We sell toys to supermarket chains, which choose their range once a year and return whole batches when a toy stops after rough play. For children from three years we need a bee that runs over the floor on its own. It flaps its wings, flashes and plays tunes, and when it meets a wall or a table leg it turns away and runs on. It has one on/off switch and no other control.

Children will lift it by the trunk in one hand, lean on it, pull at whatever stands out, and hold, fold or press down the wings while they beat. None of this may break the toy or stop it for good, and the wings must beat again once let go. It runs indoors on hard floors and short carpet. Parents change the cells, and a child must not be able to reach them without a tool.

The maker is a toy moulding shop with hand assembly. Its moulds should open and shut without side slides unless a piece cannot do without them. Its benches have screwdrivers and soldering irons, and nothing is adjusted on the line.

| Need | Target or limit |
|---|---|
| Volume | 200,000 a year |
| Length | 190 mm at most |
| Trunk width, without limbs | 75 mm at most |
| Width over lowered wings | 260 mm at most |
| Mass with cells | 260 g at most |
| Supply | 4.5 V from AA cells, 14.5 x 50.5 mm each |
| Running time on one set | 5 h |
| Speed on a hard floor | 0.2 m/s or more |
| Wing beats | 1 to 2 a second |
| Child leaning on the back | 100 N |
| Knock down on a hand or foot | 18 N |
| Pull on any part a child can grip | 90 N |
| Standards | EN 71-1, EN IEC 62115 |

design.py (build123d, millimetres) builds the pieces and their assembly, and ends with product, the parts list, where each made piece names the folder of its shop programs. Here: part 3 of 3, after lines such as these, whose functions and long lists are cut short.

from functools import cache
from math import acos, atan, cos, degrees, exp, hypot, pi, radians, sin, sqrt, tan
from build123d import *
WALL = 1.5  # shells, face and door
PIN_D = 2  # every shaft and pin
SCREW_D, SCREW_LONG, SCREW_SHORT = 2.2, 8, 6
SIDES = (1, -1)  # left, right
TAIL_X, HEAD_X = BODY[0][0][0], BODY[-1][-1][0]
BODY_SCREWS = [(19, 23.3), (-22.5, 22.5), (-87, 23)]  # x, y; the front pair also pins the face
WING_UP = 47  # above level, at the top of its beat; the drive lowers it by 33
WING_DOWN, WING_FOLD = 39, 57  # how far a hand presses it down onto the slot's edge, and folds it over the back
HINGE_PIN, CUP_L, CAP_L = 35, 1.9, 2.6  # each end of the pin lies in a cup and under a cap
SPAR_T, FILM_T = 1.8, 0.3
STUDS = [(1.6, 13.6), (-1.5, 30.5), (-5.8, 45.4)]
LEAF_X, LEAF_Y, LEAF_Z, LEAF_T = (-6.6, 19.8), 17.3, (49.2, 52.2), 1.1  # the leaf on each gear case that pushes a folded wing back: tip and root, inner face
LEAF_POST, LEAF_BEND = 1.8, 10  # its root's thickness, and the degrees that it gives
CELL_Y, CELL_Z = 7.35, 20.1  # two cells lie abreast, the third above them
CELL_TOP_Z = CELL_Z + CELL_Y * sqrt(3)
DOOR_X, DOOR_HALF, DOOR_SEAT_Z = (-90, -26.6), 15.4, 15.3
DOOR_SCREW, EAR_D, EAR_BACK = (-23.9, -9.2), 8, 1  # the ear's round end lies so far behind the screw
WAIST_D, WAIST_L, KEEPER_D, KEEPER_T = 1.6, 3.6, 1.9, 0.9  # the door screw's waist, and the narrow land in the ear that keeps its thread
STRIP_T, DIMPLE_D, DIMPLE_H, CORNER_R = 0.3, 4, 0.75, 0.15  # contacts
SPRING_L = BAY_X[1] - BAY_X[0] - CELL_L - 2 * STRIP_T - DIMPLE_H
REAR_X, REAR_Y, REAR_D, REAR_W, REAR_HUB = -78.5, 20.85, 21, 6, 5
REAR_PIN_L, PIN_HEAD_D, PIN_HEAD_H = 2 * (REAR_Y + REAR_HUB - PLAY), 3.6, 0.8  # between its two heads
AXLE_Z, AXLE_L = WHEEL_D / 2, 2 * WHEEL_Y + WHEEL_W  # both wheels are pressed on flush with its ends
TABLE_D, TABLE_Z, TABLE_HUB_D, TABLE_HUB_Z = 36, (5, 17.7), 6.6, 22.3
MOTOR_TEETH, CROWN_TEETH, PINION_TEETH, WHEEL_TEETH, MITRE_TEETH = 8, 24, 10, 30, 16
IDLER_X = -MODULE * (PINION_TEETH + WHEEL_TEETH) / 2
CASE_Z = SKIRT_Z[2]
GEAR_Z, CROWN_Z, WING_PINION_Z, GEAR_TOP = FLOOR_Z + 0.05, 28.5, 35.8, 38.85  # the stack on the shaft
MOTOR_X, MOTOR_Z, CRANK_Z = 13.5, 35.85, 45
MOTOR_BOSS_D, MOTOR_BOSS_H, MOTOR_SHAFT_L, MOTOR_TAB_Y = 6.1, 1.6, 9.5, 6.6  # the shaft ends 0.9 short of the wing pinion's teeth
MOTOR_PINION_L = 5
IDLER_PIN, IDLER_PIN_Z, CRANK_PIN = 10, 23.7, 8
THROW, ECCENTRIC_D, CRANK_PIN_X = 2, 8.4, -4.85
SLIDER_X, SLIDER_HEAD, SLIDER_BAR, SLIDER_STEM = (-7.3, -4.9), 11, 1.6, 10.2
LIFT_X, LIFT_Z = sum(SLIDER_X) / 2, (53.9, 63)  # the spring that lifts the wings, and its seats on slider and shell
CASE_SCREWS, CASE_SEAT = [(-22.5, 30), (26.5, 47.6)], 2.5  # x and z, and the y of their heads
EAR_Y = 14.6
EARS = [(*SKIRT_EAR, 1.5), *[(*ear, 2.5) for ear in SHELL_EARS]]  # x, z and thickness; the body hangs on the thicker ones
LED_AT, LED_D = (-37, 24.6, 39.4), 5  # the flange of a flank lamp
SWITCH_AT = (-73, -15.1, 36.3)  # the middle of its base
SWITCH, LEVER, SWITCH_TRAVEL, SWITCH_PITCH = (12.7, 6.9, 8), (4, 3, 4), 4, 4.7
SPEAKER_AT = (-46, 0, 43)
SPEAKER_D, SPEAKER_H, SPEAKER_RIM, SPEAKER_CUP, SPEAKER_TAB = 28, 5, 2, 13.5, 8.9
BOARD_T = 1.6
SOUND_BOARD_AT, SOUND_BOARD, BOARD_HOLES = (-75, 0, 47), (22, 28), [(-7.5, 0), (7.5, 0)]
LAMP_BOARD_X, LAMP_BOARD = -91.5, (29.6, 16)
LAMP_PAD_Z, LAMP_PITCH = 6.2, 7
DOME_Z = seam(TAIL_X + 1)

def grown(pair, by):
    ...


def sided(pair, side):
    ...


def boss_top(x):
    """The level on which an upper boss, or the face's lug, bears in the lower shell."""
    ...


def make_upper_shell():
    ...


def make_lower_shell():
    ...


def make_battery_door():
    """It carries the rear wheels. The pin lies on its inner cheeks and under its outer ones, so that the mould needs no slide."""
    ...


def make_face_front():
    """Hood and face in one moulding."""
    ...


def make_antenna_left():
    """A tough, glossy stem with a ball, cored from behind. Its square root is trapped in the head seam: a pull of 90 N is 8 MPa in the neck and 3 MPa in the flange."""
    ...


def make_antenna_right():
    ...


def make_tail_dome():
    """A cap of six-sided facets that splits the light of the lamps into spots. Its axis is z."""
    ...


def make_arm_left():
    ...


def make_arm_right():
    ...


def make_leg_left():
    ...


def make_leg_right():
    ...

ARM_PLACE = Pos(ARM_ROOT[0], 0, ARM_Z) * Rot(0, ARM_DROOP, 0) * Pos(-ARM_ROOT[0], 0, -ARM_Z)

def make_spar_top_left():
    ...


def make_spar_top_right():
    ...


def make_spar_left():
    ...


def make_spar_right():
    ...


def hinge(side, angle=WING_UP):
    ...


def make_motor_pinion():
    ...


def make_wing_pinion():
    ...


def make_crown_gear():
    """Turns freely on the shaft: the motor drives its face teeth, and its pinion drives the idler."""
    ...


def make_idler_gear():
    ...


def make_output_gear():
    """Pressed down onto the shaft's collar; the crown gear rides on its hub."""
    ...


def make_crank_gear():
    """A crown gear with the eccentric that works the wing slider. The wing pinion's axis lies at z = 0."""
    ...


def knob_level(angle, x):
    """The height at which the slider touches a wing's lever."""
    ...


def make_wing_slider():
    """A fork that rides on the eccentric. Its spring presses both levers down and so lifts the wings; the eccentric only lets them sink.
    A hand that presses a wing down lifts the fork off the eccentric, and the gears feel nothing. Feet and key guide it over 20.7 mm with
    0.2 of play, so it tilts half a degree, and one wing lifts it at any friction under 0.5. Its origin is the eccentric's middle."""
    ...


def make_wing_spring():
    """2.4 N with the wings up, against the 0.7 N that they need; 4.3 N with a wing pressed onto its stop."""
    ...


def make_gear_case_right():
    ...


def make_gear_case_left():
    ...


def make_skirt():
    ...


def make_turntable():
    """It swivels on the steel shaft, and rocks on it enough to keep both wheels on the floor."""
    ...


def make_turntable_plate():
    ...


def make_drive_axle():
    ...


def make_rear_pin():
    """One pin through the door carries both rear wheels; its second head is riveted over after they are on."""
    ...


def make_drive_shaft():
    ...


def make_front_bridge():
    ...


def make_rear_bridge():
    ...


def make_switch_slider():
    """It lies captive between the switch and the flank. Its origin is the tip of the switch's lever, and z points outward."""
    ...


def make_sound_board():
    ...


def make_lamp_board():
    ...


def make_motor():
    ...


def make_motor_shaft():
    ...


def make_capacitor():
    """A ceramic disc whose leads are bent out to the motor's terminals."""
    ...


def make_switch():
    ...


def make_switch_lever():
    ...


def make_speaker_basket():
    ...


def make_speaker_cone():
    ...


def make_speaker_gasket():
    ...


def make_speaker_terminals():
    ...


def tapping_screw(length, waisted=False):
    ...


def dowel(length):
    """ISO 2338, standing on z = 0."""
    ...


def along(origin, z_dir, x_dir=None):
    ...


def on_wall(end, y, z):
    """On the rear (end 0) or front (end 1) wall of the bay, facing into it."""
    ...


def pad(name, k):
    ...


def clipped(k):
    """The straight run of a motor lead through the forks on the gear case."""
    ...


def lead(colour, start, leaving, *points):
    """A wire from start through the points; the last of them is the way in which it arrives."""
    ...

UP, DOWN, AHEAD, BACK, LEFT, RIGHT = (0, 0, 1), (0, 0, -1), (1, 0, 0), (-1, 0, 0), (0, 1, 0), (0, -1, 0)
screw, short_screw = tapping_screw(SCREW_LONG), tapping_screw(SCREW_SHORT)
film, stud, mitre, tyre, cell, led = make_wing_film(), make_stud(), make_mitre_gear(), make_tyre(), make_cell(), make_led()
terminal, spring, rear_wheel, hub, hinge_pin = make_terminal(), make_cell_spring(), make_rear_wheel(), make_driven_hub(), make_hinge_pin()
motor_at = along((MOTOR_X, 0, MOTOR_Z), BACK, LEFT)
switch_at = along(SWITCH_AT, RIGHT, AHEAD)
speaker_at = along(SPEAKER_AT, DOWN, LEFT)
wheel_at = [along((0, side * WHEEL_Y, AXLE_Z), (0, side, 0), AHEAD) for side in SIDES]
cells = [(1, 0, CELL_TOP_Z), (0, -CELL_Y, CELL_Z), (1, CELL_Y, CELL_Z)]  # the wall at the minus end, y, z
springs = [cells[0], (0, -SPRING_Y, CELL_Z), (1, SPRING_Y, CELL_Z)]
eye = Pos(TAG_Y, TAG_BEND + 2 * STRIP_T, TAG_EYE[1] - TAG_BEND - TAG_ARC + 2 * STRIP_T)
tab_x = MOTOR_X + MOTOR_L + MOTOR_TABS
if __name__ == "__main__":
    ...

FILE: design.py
    assembly = Compound(children=[
        Pos() * make_lower_shell(),  # Lower shell-1
        Pos() * make_upper_shell(),  # Upper shell-1
        Pos() * make_face_front(),  # Face-1
        Pos() * make_antenna_left(),  # Left antenna-1
        Pos() * make_antenna_right(),  # Right antenna-1
        ARM_PLACE * make_arm_left(),  # Left arm-1
        ARM_PLACE * make_arm_right(),  # Right arm-1
        Pos() * make_leg_left(),  # Left leg-1
        Pos() * make_leg_right(),  # Right leg-1
        along((TAIL_X, 0, DOME_Z), BACK, UP) * make_tail_dome(),  # Tail dome-1
        Pos() * make_battery_door(),  # Battery door-1
        *[along((x, side * y, boss_top(x) - WALL), DOWN) * screw for x, y in BODY_SCREWS for side in SIDES],  # Body screw
        along((*DOOR_SCREW, DOOR_SEAT_Z - WALL), DOWN) * tapping_screw(SCREW_LONG, waisted=True),  # Door screw-1
        hinge(1) * make_spar_left(),  # Left spar-1
        hinge(-1) * make_spar_right(),  # Right spar-1
        hinge(1) * make_spar_top_left(),  # Left spar top-1
        hinge(-1) * make_spar_top_right(),  # Right spar top-1
        hinge(1) * film,  # Wing film-1
        hinge(-1) * Rot(180, 0, 0) * film,  # Wing film-2
        *[hinge(side) * Pos(x, side * y, FILM_T / 2 + SPAR_T) * stud for side in SIDES for x, y in STUDS],  # Stud
        *[hinge(side) * along((HINGE_PIN / 2, 0, 0), AHEAD) * hinge_pin for side in SIDES],  # Hinge pin
        Pos() * make_gear_case_right(),  # Right gear case-1
        Pos() * make_gear_case_left(),  # Left gear case-1
        *[along((x, CASE_SEAT, z), LEFT) * screw for x, z in CASE_SCREWS],  # Case screw
        *[Pos(x, side * EAR_Y, z + thick) * short_screw for x, z, thick in EARS for side in SIDES],  # Mounting screw
        motor_at * make_motor(),  # Motor-1
        motor_at * make_motor_shaft(),  # Motor shaft-1
        motor_at * Pos(0, 0, MOTOR_SHAFT_L - MOTOR_PINION_L) * make_motor_pinion(),  # Motor pinion-1
        Pos(tab_x - 0.7, 0, MOTOR_Z) * make_capacitor(),  # Capacitor-1
        Pos() * make_drive_shaft(),  # Drive shaft-1
        Pos(0, 0, GEAR_Z) * make_output_gear(),  # Output gear-1
        Pos(0, 0, CROWN_Z) * make_crown_gear(),  # Crown gear-1
        Pos(0, 0, WING_PINION_Z) * make_wing_pinion(),  # Wing pinion-1
        Pos(IDLER_X, 0, GEAR_Z) * make_idler_gear(),  # Idler gear-1
        Pos(IDLER_X, 0, IDLER_PIN_Z) * dowel(IDLER_PIN),  # Idler pin-1
        along((0, 0, CRANK_Z), AHEAD, DOWN) * make_crank_gear(),  # Crank gear-1
        along((CRANK_PIN_X - CRANK_PIN / 2, 0, CRANK_Z), AHEAD) * dowel(CRANK_PIN),  # Crank pin-1
        Pos(SLIDER_X[0], 0, CRANK_Z - THROW) * make_wing_slider(),  # Wing slider-1
        Pos(LIFT_X, 0, LIFT_Z[0]) * make_wing_spring(),  # Wing spring-1
        Pos() * make_skirt(),  # Skirt-1
        Pos() * make_turntable(),  # Turntable-1
        Pos() * make_turntable_plate(),  # Turntable plate-1
        along((0, 0, AXLE_Z), DOWN, AHEAD) * mitre,  # Mitre gear-1
        along((0, 0, AXLE_Z), LEFT, AHEAD) * Rot(0, 0, 180 / MITRE_TEETH) * mitre,  # Mitre gear-2
        along((0, 0, AXLE_Z), LEFT) * make_drive_axle(),  # Drive axle-1
        *[place * hub for place in wheel_at],  # Driven hub
        *[place * tyre for place in wheel_at],  # Tyre
        *[along((REAR_X, side * REAR_Y, REAR_D / 2), (0, side, 0)) * rear_wheel for side in SIDES],  # Rear wheel
        along((REAR_X, REAR_PIN_L / 2, REAR_D / 2), LEFT) * make_rear_pin(),  # Rear pin-1
        on_wall(0, CELL_Y, CELL_Z) * terminal,  # Terminal-1
        on_wall(1, 0, CELL_TOP_Z) * terminal,  # Terminal-2
        on_wall(0, 0, CELL_Z) * make_rear_bridge(),  # Rear bridge-1
        on_wall(1, 0, CELL_Z) * make_front_bridge(),  # Front bridge-1
        *[on_wall(*place) * Pos(0, 0, STRIP_T) * spring for place in springs],  # Cell spring
        *[on_wall(*place) * Pos(0, 0, STRIP_T + SPRING_L) * cell for place in cells],  # Cell
        switch_at * make_switch(),  # Switch-1
        switch_at * make_switch_lever(),  # Switch lever-1
        switch_at * Pos(-SWITCH_TRAVEL / 2, 0, SWITCH[2] + LEVER[2]) * make_switch_slider(),  # Switch slider-1
        *[along((LED_AT[0], side * LED_AT[1], LED_AT[2]), (0, side, 0), AHEAD) * led for side in SIDES],  # Flank LED
        speaker_at * make_speaker_basket(),  # Speaker-1
        speaker_at * make_speaker_cone(),  # Speaker cone-1
        speaker_at * make_speaker_gasket(),  # Speaker gasket-1
        speaker_at * make_speaker_terminals(),  # Speaker terminals-1
        Pos(SOUND_BOARD_AT) * make_sound_board(),  # Sound board-1
        *[Pos(SOUND_BOARD_AT) * Pos(x, y, BOARD_T) * short_screw for x, y in BOARD_HOLES],  # Board screw
        along((LAMP_BOARD_X, 0, DOME_Z), BACK, RIGHT) * make_lamp_board(),  # Lamp board-1
    ])

    def made(folder, material, finish, **more):
        return {"folder": folder, "material": material, "finish": finish, **more}

    def copies(name, *numbers):
        return [f"{name}-{k}" for k in numbers]

    def put(names, way=None, travel=0):
        return {"put": names if isinstance(names, list) else [names], **({"from": list(way), "travel": travel} if way else {})}

    def turning(name, on, at, axis):
        return {"name": name, "type": "hinge", "on": on, "moves": name, "at": list(at), "axis": list(axis)}

    YELLOW, RED, WHITE, BLACK = "#ffcf00 plastic", "#e3141c plastic", "white plastic", "black plastic"
    POM, STEEL, STRIP = "acetal (POM)", "cold-heading steel C10C", "steel DC01"
    MOTOR, SWITCH_NAME, SPEAKER = "small brushed DC motor 130, 6 V, 12500 rpm", "slide switch SPDT, 12.7 x 6.9, 4 mm travel, lever 4", "speaker 28 mm, 8 ohm, 0.5 W"
    WINGS = [("left wing", "Left", 1, copies("Stud", 1, 2, 3), 1), ("right wing", "Right", 2, copies("Stud", 4, 5, 6), -1)]
    hinge_way = hinge(1, 0).x_axis.direction
    slider_travel = round(knob_level(WING_UP - WING_DOWN, LIFT_X) - knob_level(WING_UP, LIFT_X), 1)
    reduction = WHEEL_TEETH / PINION_TEETH
    speaker_parts = ["Speaker-1", "Speaker cone-1", "Speaker gasket-1", "Speaker terminals-1"]
    switch_pin = [(SWITCH_AT[0] + k * SWITCH_PITCH, SWITCH_AT[1] + 2.6, SWITCH_AT[2] + 0.2) for k in (0, 1)]

    product = {
        "name": "Little Bee bump-and-go toy with flapping wings, lights and sound",
        "yearly": 200000,
        "pieces": {
            "Lower shell": made("lower_shell", "ABS", YELLOW),
            "Upper shell": made("upper_shell", "ABS", YELLOW),
            "Face": made("face_front", "ABS", YELLOW),
            "Left antenna": made("antenna_left", "PP", YELLOW),
            "Right antenna": made("antenna_right", "PP", YELLOW),
            "Left arm": made("arm_left", "ABS", YELLOW),
            "Right arm": made("arm_right", "ABS", YELLOW),
            "Left leg": made("leg_left", "ABS", YELLOW),
            "Right leg": made("leg_right", "ABS", YELLOW),
            "Tail dome": made("tail_dome", "PC", "clear"),
            "Battery door": made("battery_door", "ABS", YELLOW),
            "Left spar": made("spar_left", "ABS", YELLOW),
            "Right spar": made("spar_right", "ABS", YELLOW),
            "Left spar top": made("spar_top_left", "ABS", YELLOW),
            "Right spar top": made("spar_top_right", "ABS", YELLOW),
            "Wing film": made("wing_film", "PET", "#e0187c plastic", flexible=True),
            "Stud": made("stud", "ABS", RED),
            "Right gear case": made("gear_case_right", "ABS", WHITE),
            "Left gear case": made("gear_case_left", "ABS", WHITE),
            "Motor pinion": made("motor_pinion", POM, WHITE),
            "Crown gear": made("crown_gear", POM, WHITE),
            "Idler gear": made("idler_gear", POM, WHITE),
            "Output gear": made("output_gear", POM, WHITE),
            "Wing pinion": made("wing_pinion", POM, WHITE),
            "Crank gear": made("crank_gear", POM, WHITE),
            "Mitre gear": made("mitre_gear", POM, WHITE),
            "Wing slider": made("wing_slider", POM, WHITE),
            "Wing spring": made("wing_spring", "spring steel", "steel"),
            "Drive shaft": made("drive_shaft", STEEL, "nickel"),
            "Drive axle": made("drive_axle", STEEL, "nickel"),
            "Rear pin": made("rear_pin", STEEL, "nickel", set=True),
            "Hinge pin": made("hinge_pin", STEEL, "nickel"),
            "Skirt": made("skirt", "ABS", YELLOW),
            "Turntable": made("turntable", "ABS", YELLOW),
            "Turntable plate": made("turntable_plate", "ABS", YELLOW),
            "Driven hub": made("driven_hub", "ABS", BLACK),
            "Tyre": made("tyre", "TPE", "black rubber"),
            "Rear wheel": made("rear_wheel", "ABS", YELLOW),
            "Terminal": made("terminal", STRIP, "nickel", set=True),
            "Front bridge": made("front_bridge", STRIP, "nickel", set=True),
            "Rear bridge": made("rear_bridge", STRIP, "nickel", set=True),
            "Cell spring": made("cell_spring", "spring steel", "nickel"),
            "Switch slider": made("switch_slider", "ABS", RED),
            "Sound board": made("sound_board", "FR4", "green"),
            "Lamp board": made("lamp_board", "FR4", "green"),
            "Body screw": {"bought": f"TAPPING {SCREW_D}x{SCREW_LONG}"},
            "Door screw": {"bought": f"captive pan-head tapping screw {SCREW_D} x {SCREW_LONG}, cross recess, waist {WAIST_D} x {WAIST_L}", "finish": "zinc steel", "material": "steel",
                           "threads": [{"male": True, "d": SCREW_D, "pitch": -0.8, "from": [0, 0, -WAIST_L], "to": [0, 0, -SCREW_LONG]}]},
            "Case screw": {"bought": f"TAPPING {SCREW_D}x{SCREW_LONG}"},
            "Mounting screw": {"bought": f"TAPPING {SCREW_D}x{SCREW_SHORT}"},
            "Board screw": {"bought": f"TAPPING {SCREW_D}x{SCREW_SHORT}"},
            "Idler pin": {"bought": f"ISO2338 {PIN_D}x{IDLER_PIN}"},
            "Crank pin": {"bought": f"ISO2338 {PIN_D}x{CRANK_PIN}"},
            "Cell": {"bought": "CELL AA", "grams": 23},
            "Flank LED": {"bought": f"LED {LED_D}", "finish": "clear"},
            "Motor": {"bought": MOTOR, "finish": "zinc steel", "material": "steel", "grams": 16.6},
            "Motor shaft": {"bought": MOTOR, "finish": "steel", "material": "steel", "grams": 0.3},
            "Capacitor": {"bought": "ceramic disc capacitor 100 nF 50 V", "finish": "#c8742a plastic", "material": "ceramic", "grams": 0.15},
            "Switch": {"bought": SWITCH_NAME, "finish": "zinc steel", "material": "zinc steel", "grams": 1.5},
            "Switch lever": {"bought": SWITCH_NAME, "finish": BLACK, "material": "pom", "grams": 0.3},
            "Speaker": {"bought": SPEAKER, "finish": "zinc steel", "material": "steel", "grams": 4.5},
            "Speaker cone": {"bought": SPEAKER, "finish": BLACK, "material": "PET", "grams": 0.1, "flexible": True},
            "Speaker gasket": {"bought": SPEAKER, "finish": BLACK, "material": "ABS", "grams": 0.1},
            "Speaker terminals": {"bought": SPEAKER, "finish": "tin", "material": "brass", "grams": 0.05},
        },
        "bodies": {
            "body": ["Lower shell-1"],
            "turntable": ["Turntable-1", "Turntable plate-1"],
            "drive wheel": ["Drive axle-1", "Mitre gear-2", *copies("Driven hub", 1, 2), *copies("Tyre", 1, 2)],
            "left rear wheel": ["Rear wheel-1"],
            "right rear wheel": ["Rear wheel-2"],
            "shaft": ["Drive shaft-1", "Output gear-1", "Wing pinion-1", "Mitre gear-1"],
            "idler": ["Idler gear-1"],
            "crown": ["Crown gear-1"],
            "rotor": ["Motor shaft-1", "Motor pinion-1"],
            "crank": ["Crank gear-1"],
            "slider": ["Wing slider-1"],
            **{wing: [f"{hand} spar-1", f"{hand} spar top-1", f"Wing film-{k}", f"Hinge pin-{k}", *studs] for wing, hand, k, studs, _ in WINGS},
            "switch": ["Switch lever-1", "Switch slider-1"],
        },
        "joins": [
            ["Motor pinion-1", "Motor shaft-1", "press"],
            *[[gear, "Drive shaft-1", "press"] for gear in ("Output gear-1", "Wing pinion-1", "Mitre gear-1")],
            *[[wheel, "Drive axle-1", "press"] for wheel in ("Mitre gear-2", *copies("Driven hub", 1, 2))],
            *[[f"Tyre-{k}", f"Driven hub-{k}", "press"] for k in (1, 2)],  # stretched over the hubs' beads
            ["Turntable plate-1", "Turntable-1", "snap"],
            *[[f"Hinge pin-{k}", f"{hand} spar-1", "press"] for _, hand, k, _, _ in WINGS],
            *[[part, f"{hand} spar-1", "glue"] for _, hand, _, studs, _ in WINGS for part in studs],  # solvent-cemented, so that a child cannot pull them out
            *[[part, "Lower shell-1", "stake"] for part in ("Terminal-1", "Terminal-2", "Front bridge-1", "Rear bridge-1")],
            ["Cell spring-1", "Terminal-2", "solder"], ["Cell spring-2", "Rear bridge-1", "solder"], ["Cell spring-3", "Front bridge-1", "solder"],
            ["Capacitor-1", "Motor-1", "solder"],
            *[[part, "Lower shell-1", "glue"] for part in ("Flank LED-1", "Flank LED-2", "Speaker gasket-1")],
        ],
        "joints": [
            turning("shaft", "body", (0, 0, CASE_Z), UP),
            turning("turntable", "shaft", (0, 0, TABLE_Z[1]), UP),  # it swivels all round in the skirt; measured from the shaft that passes through it
            turning("drive wheel", "turntable", (0, 0, AXLE_Z), LEFT),
            turning("left rear wheel", "body", (REAR_X, REAR_Y, REAR_D / 2), LEFT),
            turning("right rear wheel", "body", (REAR_X, -REAR_Y, REAR_D / 2), LEFT),
            turning("idler", "body", (IDLER_X, 0, CROWN_Z), UP),
            turning("crown", "body", (0, 0, CROWN_Z), UP),
            turning("rotor", "body", (MOTOR_X, 0, MOTOR_Z), AHEAD),
            turning("crank", "body", (CRANK_PIN_X, 0, CRANK_Z), AHEAD),
            {"name": "slider", "type": "slide", "on": "body", "moves": "slider", "at": [LIFT_X, 0, CRANK_Z], "axis": list(UP), "range": [0, slider_travel]},
            *[{**turning(wing, "body", hinge(side).position, hinge_way * side), "range": [-WING_DOWN, WING_FOLD]} for wing, _, _, _, side in WINGS],
            {"name": "switch", "type": "slide", "on": "body", "moves": "switch", "at": list(SWITCH_AT), "axis": list(AHEAD), "range": [0, SWITCH_TRAVEL], "holds_by": ["Switch-1", "Switch lever-1"]},
        ],
        "stops": [
            *[{"joint": wing, "at": WING_FOLD, "between": [f"{hand} spar top-1", "Upper shell-1"]} for wing, hand, *_ in WINGS],
            *[{"joint": wing, "at": -WING_DOWN, "between": [f"{hand} spar-1", "Upper shell-1"]} for wing, hand, *_ in WINGS],
            *[{"joint": "switch", "at": end, "between": ["Switch lever-1", "Switch-1"]} for end in (0, SWITCH_TRAVEL)],
        ],
        "couples": [
            {"follows": "drive wheel", "drive": "turntable", "ratio": -1, "between": ["Mitre gear-2", "Mitre gear-1"], "planet": True},
            {"follows": "idler", "drive": "shaft", "ratio": -reduction, "between": ["Idler gear-1", "Output gear-1"]},
            {"follows": "crown", "drive": "idler", "ratio": -reduction, "between": ["Crown gear-1", "Idler gear-1"]},
            {"follows": "rotor", "drive": "crown", "ratio": CROWN_TEETH / MOTOR_TEETH, "between": ["Motor pinion-1", "Crown gear-1"]},
            {"follows": "crank", "drive": "shaft", "ratio": -1 / reduction, "between": ["Crank gear-1", "Wing pinion-1"]},
        ],
        "limbs": [{"name": f"{wing} leaf", "of": f"{hand} gear case-1", "at": [LEAF_X[1], side * (LEAF_Y + LEAF_T / 2), sum(LEAF_Z) / 2], "axis": [0, 0, -side], "range": [0, LEAF_BEND],
                   "box": [[x, y, z] for x, y, z in zip((LEAF_X[0] - 1, LEAF_X[1]), grown(sided((LEAF_Y, LEAF_Y + LEAF_T), side), 1), grown(LEAF_Z, 0.5))]} for wing, hand, _, _, side in WINGS],
        "followers": [
            {"joint": "slider", "between": ["Wing slider-1", "Crank gear-1"], "toward": -1},
            *[{"joint": wing, "between": [f"{hand} spar-1", "Wing slider-1"], "toward": -1} for wing, hand, *_ in WINGS],  # by their weight
            *[{"joint": f"{wing} leaf", "between": [f"{hand} gear case-1", f"{hand} spar-1"], "toward": -1} for wing, hand, *_ in WINGS],
        ],
        "springs": [{"copy": "Wing spring-1", "from": ["slider", [LIFT_X, 0, LIFT_Z[0]]], "to": ["body", [LIFT_X, 0, LIFT_Z[1]]]}],
        "rolls": {"along": list(AHEAD), "driven_by": "drive wheel",
                  "wheels": [["drive wheel", "Tyre-1"], ["drive wheel", "Tyre-2"], ["left rear wheel", "Rear wheel-1"], ["right rear wheel", "Rear wheel-2"]]},
        # On the 4 V that reach it the motor runs free at 8200 rpm, gives 0.7 mN m at its best and 2.3 mN m stalled; the train is 27:1 and passes 60%.
        # Rolling and flapping take 4 mN m of the shaft at most, so it runs near 270 rpm: 0.23 m/s and 1.5 wing beats a second.
        # Both wheels are fast on the axle, so the turntable holds its course on the floor: to swing, it must scrub a tyre (9 mN m at a friction of 0.6),
        # and running puts only 1 mN m on it. The body trails into line behind it. Pushed back with 0.5 N, as at a wall, one tyre skids and the shaft swings it round.
        "drives": [
            {"joint": "shaft", "by": ["Motor-1", "Motor shaft-1"], "rated": 0.011, "peak": 0.037, "speed": 1620},
        ],
        # One rail: 4.5 V from three AA cells in series, 0.35 A running and 0.85 A with the motor stalled.
        # Plus runs from the rear terminal through the slide switch (3 A, the only stop) to the sound board, its 1.1 A resettable fuse and 1 A guard diode;
        # minus runs from the front terminal to the board. From the board:
        #   motor: 0.2 A through a 0.25 A resettable fuse of its own, which a stall trips; two leads, 100 nF across its terminals;
        #   speaker: a BC817 transistor on the melody chip's output, two leads;
        #   flank LEDs, one green and one blue: the chip's two flash outputs through 100 ohm, two leads each;
        #   tail LEDs: the same two outputs and the rail, three leads to the lamp board.
        # There is no brake, encoder or sensor, and no wire crosses a joint. The leads are soldered before the upper shell goes on.
        "cables": [
            lead("red", tuple((on_wall(0, CELL_Y, CELL_Z) * eye).position), UP, (-80, 11.8, 36.5), (-76, 8.5, 43.3), (-75, -7, 44), switch_pin[0], DOWN),
            lead("red", switch_pin[1], UP, (-63, -14, 43), (-61, -17, 49), (-66, -15, 53), pad("supply", 0), DOWN),
            lead("black", tuple((on_wall(1, 0, CELL_TOP_Z) * eye).position), UP, (-33, -5, 50.5), (-44, -8, 53), (-58, -11, 54.5), pad("supply", 1), DOWN),
            lead("red", (tab_x - 0.7, -MOTOR_TAB_Y, MOTOR_Z + 1), UP, (tab_x - 1, -10, 42.5), (31, -12.4, 40), *clipped(0), (-22, -14.5, 43), (-40, -15, 52.5), (-68, -13, 57), pad("motor", 0), DOWN),
            lead("black", (tab_x - 0.7, MOTOR_TAB_Y, MOTOR_Z + 1), UP, (tab_x - 3, 1, 47), (33, -13.2, 45.5), *clipped(1), (-21, -15.5, 46), (-40, -13, 54), (-66, -12, 55.5), pad("motor", 1), DOWN),
            *[lead("white", (SPEAKER_AT[0] - SPEAKER_TAB, side * 1.35, SPEAKER_AT[2] + 3.9), UP, (-61.5 - 0.9 * (1 - side), 5.5 + 1.5 * side, 54), pad("speaker", (1 + side) // 2), DOWN) for side in SIDES],
            *[lead(colour, (LED_AT[0] + 1.25 - 2.5 * k, side * (LED_AT[1] - 4), LED_AT[2]), (0, -side, 0), (-38 - 2.5 * k, side * 16.5, 45), (-48, side * (18.5 - 1.3 * k), 50 + k),
                   (pad(lamp, k)[0] + 7, side * (15.5 - 1.3 * k), 54.5 - 1.3 * k), pad(lamp, k), DOWN)
              for lamp, side in (("left lamp", 1), ("right lamp", -1)) for k, colour in enumerate(("yellow", "blue"))],
            *[lead(colour, (LAMP_BOARD_X, y, DOME_Z + LAMP_PAD_Z), AHEAD, (-88.5, y, 46.5), (-89.5, y, 53.5), (-86.3, y, 57), (-83.2, y, 53.5), (x, y, z), DOWN)  # with a loop of slack
              for k, colour in enumerate(("red", "green", "blue")) for x, y, z in [pad("tail lamps", k)]],
        ],
        "order": [
            *[{"group": wing, "steps": [put(f"{hand} spar-1"), *[put(parts, tuple(hinge(side).z_axis.direction), 12) for parts in (f"Wing film-{k}", f"{hand} spar top-1", studs)]]} for wing, hand, k, studs, side in WINGS],
            {"group": "motor", "steps": [put(["Motor-1", "Motor shaft-1"]), put("Motor pinion-1", BACK, 10), put("Capacitor-1", AHEAD, 6)]},
            {"group": "shaft", "steps": [put("Drive shaft-1"), put("Output gear-1", UP, 18), put("Crown gear-1", UP, 16), put("Wing pinion-1", UP, 8)]},
            {"group": "drive", "steps": [put("@shaft"), put("@motor", AHEAD, 12)]},  # one in each hand
            *[{"group": f"wheel {k}", "steps": [put(f"Driven hub-{k}"), put(f"Tyre-{k}", way, 8)]} for k, way in ((1, LEFT), (2, RIGHT))],
            {"group": "axle", "steps": [put("Drive axle-1"), put("Mitre gear-2", RIGHT, 16), put("@wheel 1", LEFT, 8), put("@wheel 2", RIGHT, 8)]},
            {"group": "gearbox", "steps": [  # the right half lies open; one hand holds a loose gear in mesh while the other slides its pin in; silicone grease on all teeth, the pins and the eccentric
                put("Right gear case-1"), put("@drive", LEFT, 22), {"put": ["Idler gear-1"], "path": [[-1.1, 0, 0], [0, 22, 0]]}, put("Idler pin-1", DOWN, 14),
                put("Crank gear-1", UP, 25), put("Crank pin-1", AHEAD, 10), put("Left gear case-1", LEFT, 22), put(copies("Case screw", 1, 2), LEFT, 20),
                put("Skirt-1", DOWN, 22), put(copies("Mounting screw", 1, 2), UP, 35),
                put("Turntable-1", DOWN, 24), put("Mitre gear-1", DOWN, 15), put("@axle", DOWN, 16), put("Turntable plate-1", DOWN, 10)]},
            {"group": "minus terminal", "steps": [put("Terminal-2"), put("Cell spring-1", BACK, 6)]},
            {"group": "rear bridge", "steps": [put("Rear bridge-1"), put("Cell spring-2", AHEAD, 6)]},
            {"group": "front bridge", "steps": [put("Front bridge-1"), put("Cell spring-3", BACK, 6)]},
            {"group": "switch", "steps": [put(["Switch-1", "Switch lever-1"]), put("Switch slider-1", RIGHT, 6)]},
            {"group": "slider", "steps": [put("Wing slider-1"), put("Wing spring-1", UP, 10)]},
            {"group": "door", "steps": [put("Battery door-1"), put("Rear wheel-1", LEFT, 8), put("Rear wheel-2", RIGHT, 8), put("Rear pin-1", LEFT, 58)]},
            put("Lower shell-1"),
            *[put(part, DOWN, 45) for part in ("Terminal-1", "@minus terminal", "@rear bridge", "@front bridge")],
            *[put(parts, UP, 30) for parts in ("@switch", copies("Flank LED", 1, 2), speaker_parts)],
            put("Sound board-1", UP, 40), put(copies("Board screw", 1, 2), UP, 30),  # the lamp board already hangs on it by its three leads
            put("@gearbox", UP, 55), put(copies("Mounting screw", 3, 4, 5, 6), UP, 40), put("@slider", UP, 30),
            put(["Left arm-1", "Right arm-1", "Left leg-1", "Right leg-1"], UP, 25), put(["Tail dome-1", "Lamp board-1"], UP, 40),
            # For service, take the door off and hold both wings upright: their levers then clear the slider, and the upper shell lifts off with them.
            put("Upper shell-1", UP, 35), put(copies("Body screw", 3, 4, 5, 6), DOWN, 45),
            *[{**put(f"@{wing}", tuple((hinge(side, WING_UP + 10).y_axis.direction) * side), 30), "turn": {"at": list(hinge(side).position), "axis": list(hinge_way * side), "angle": 10}} for wing, _, _, _, side in WINGS],
            put(copies("Hinge pin", 1, 2), tuple(hinge_way), 65),
            put(["Left antenna-1", "Right antenna-1"], AHEAD, 12), put("Face-1", AHEAD, 30), put(copies("Body screw", 1, 2), DOWN, 50),
            put("Cell-1", DOWN, 40), put(copies("Cell", 2, 3), DOWN, 28),
            {"put": ["@door"], "path": [[1, 0, -0.2], [0, 0, -25]], "turn": {"at": [DOOR_X[0], 0, 9], "axis": list(LEFT), "angle": 20}},
            put("Door screw-1", DOWN, 20),
        ],
        "show": [
            {"move": {"switch": SWITCH_TRAVEL}, "seconds": 0.4},
            {"light": True, "seconds": 0.3},
            {"move": {"shaft": 2160, "turntable": -2160}, "seconds": 2.2, "steady": True},
            {"move": {"shaft": 2880}, "seconds": 1.1, "steady": True},
            {"move": {"shaft": 5040, "turntable": -4320}, "seconds": 2.2, "steady": True},
        ],
        "spec": {"grams": 220, "size": [171, None, None], "volts": 4.5, "run_hours": 5,
                 "work": [{"drive": "slider", "by": "spring", "out": wing, "travel": WING_DOWN, "newtons": 5, "rated": 2.4} for wing, *_ in WINGS],
                 "loads": [{"on": "Left arm-1", "newtons": 18, "way": list(DOWN), "at": [28, 54, 36]}, {"on": "Left leg-1", "newtons": 18, "way": list(DOWN), "at": [-79, 62, 40]},
                           {"on": "Upper shell-1", "newtons": 100, "way": list(DOWN), "at": [-45, 0, 67]}]},
    }
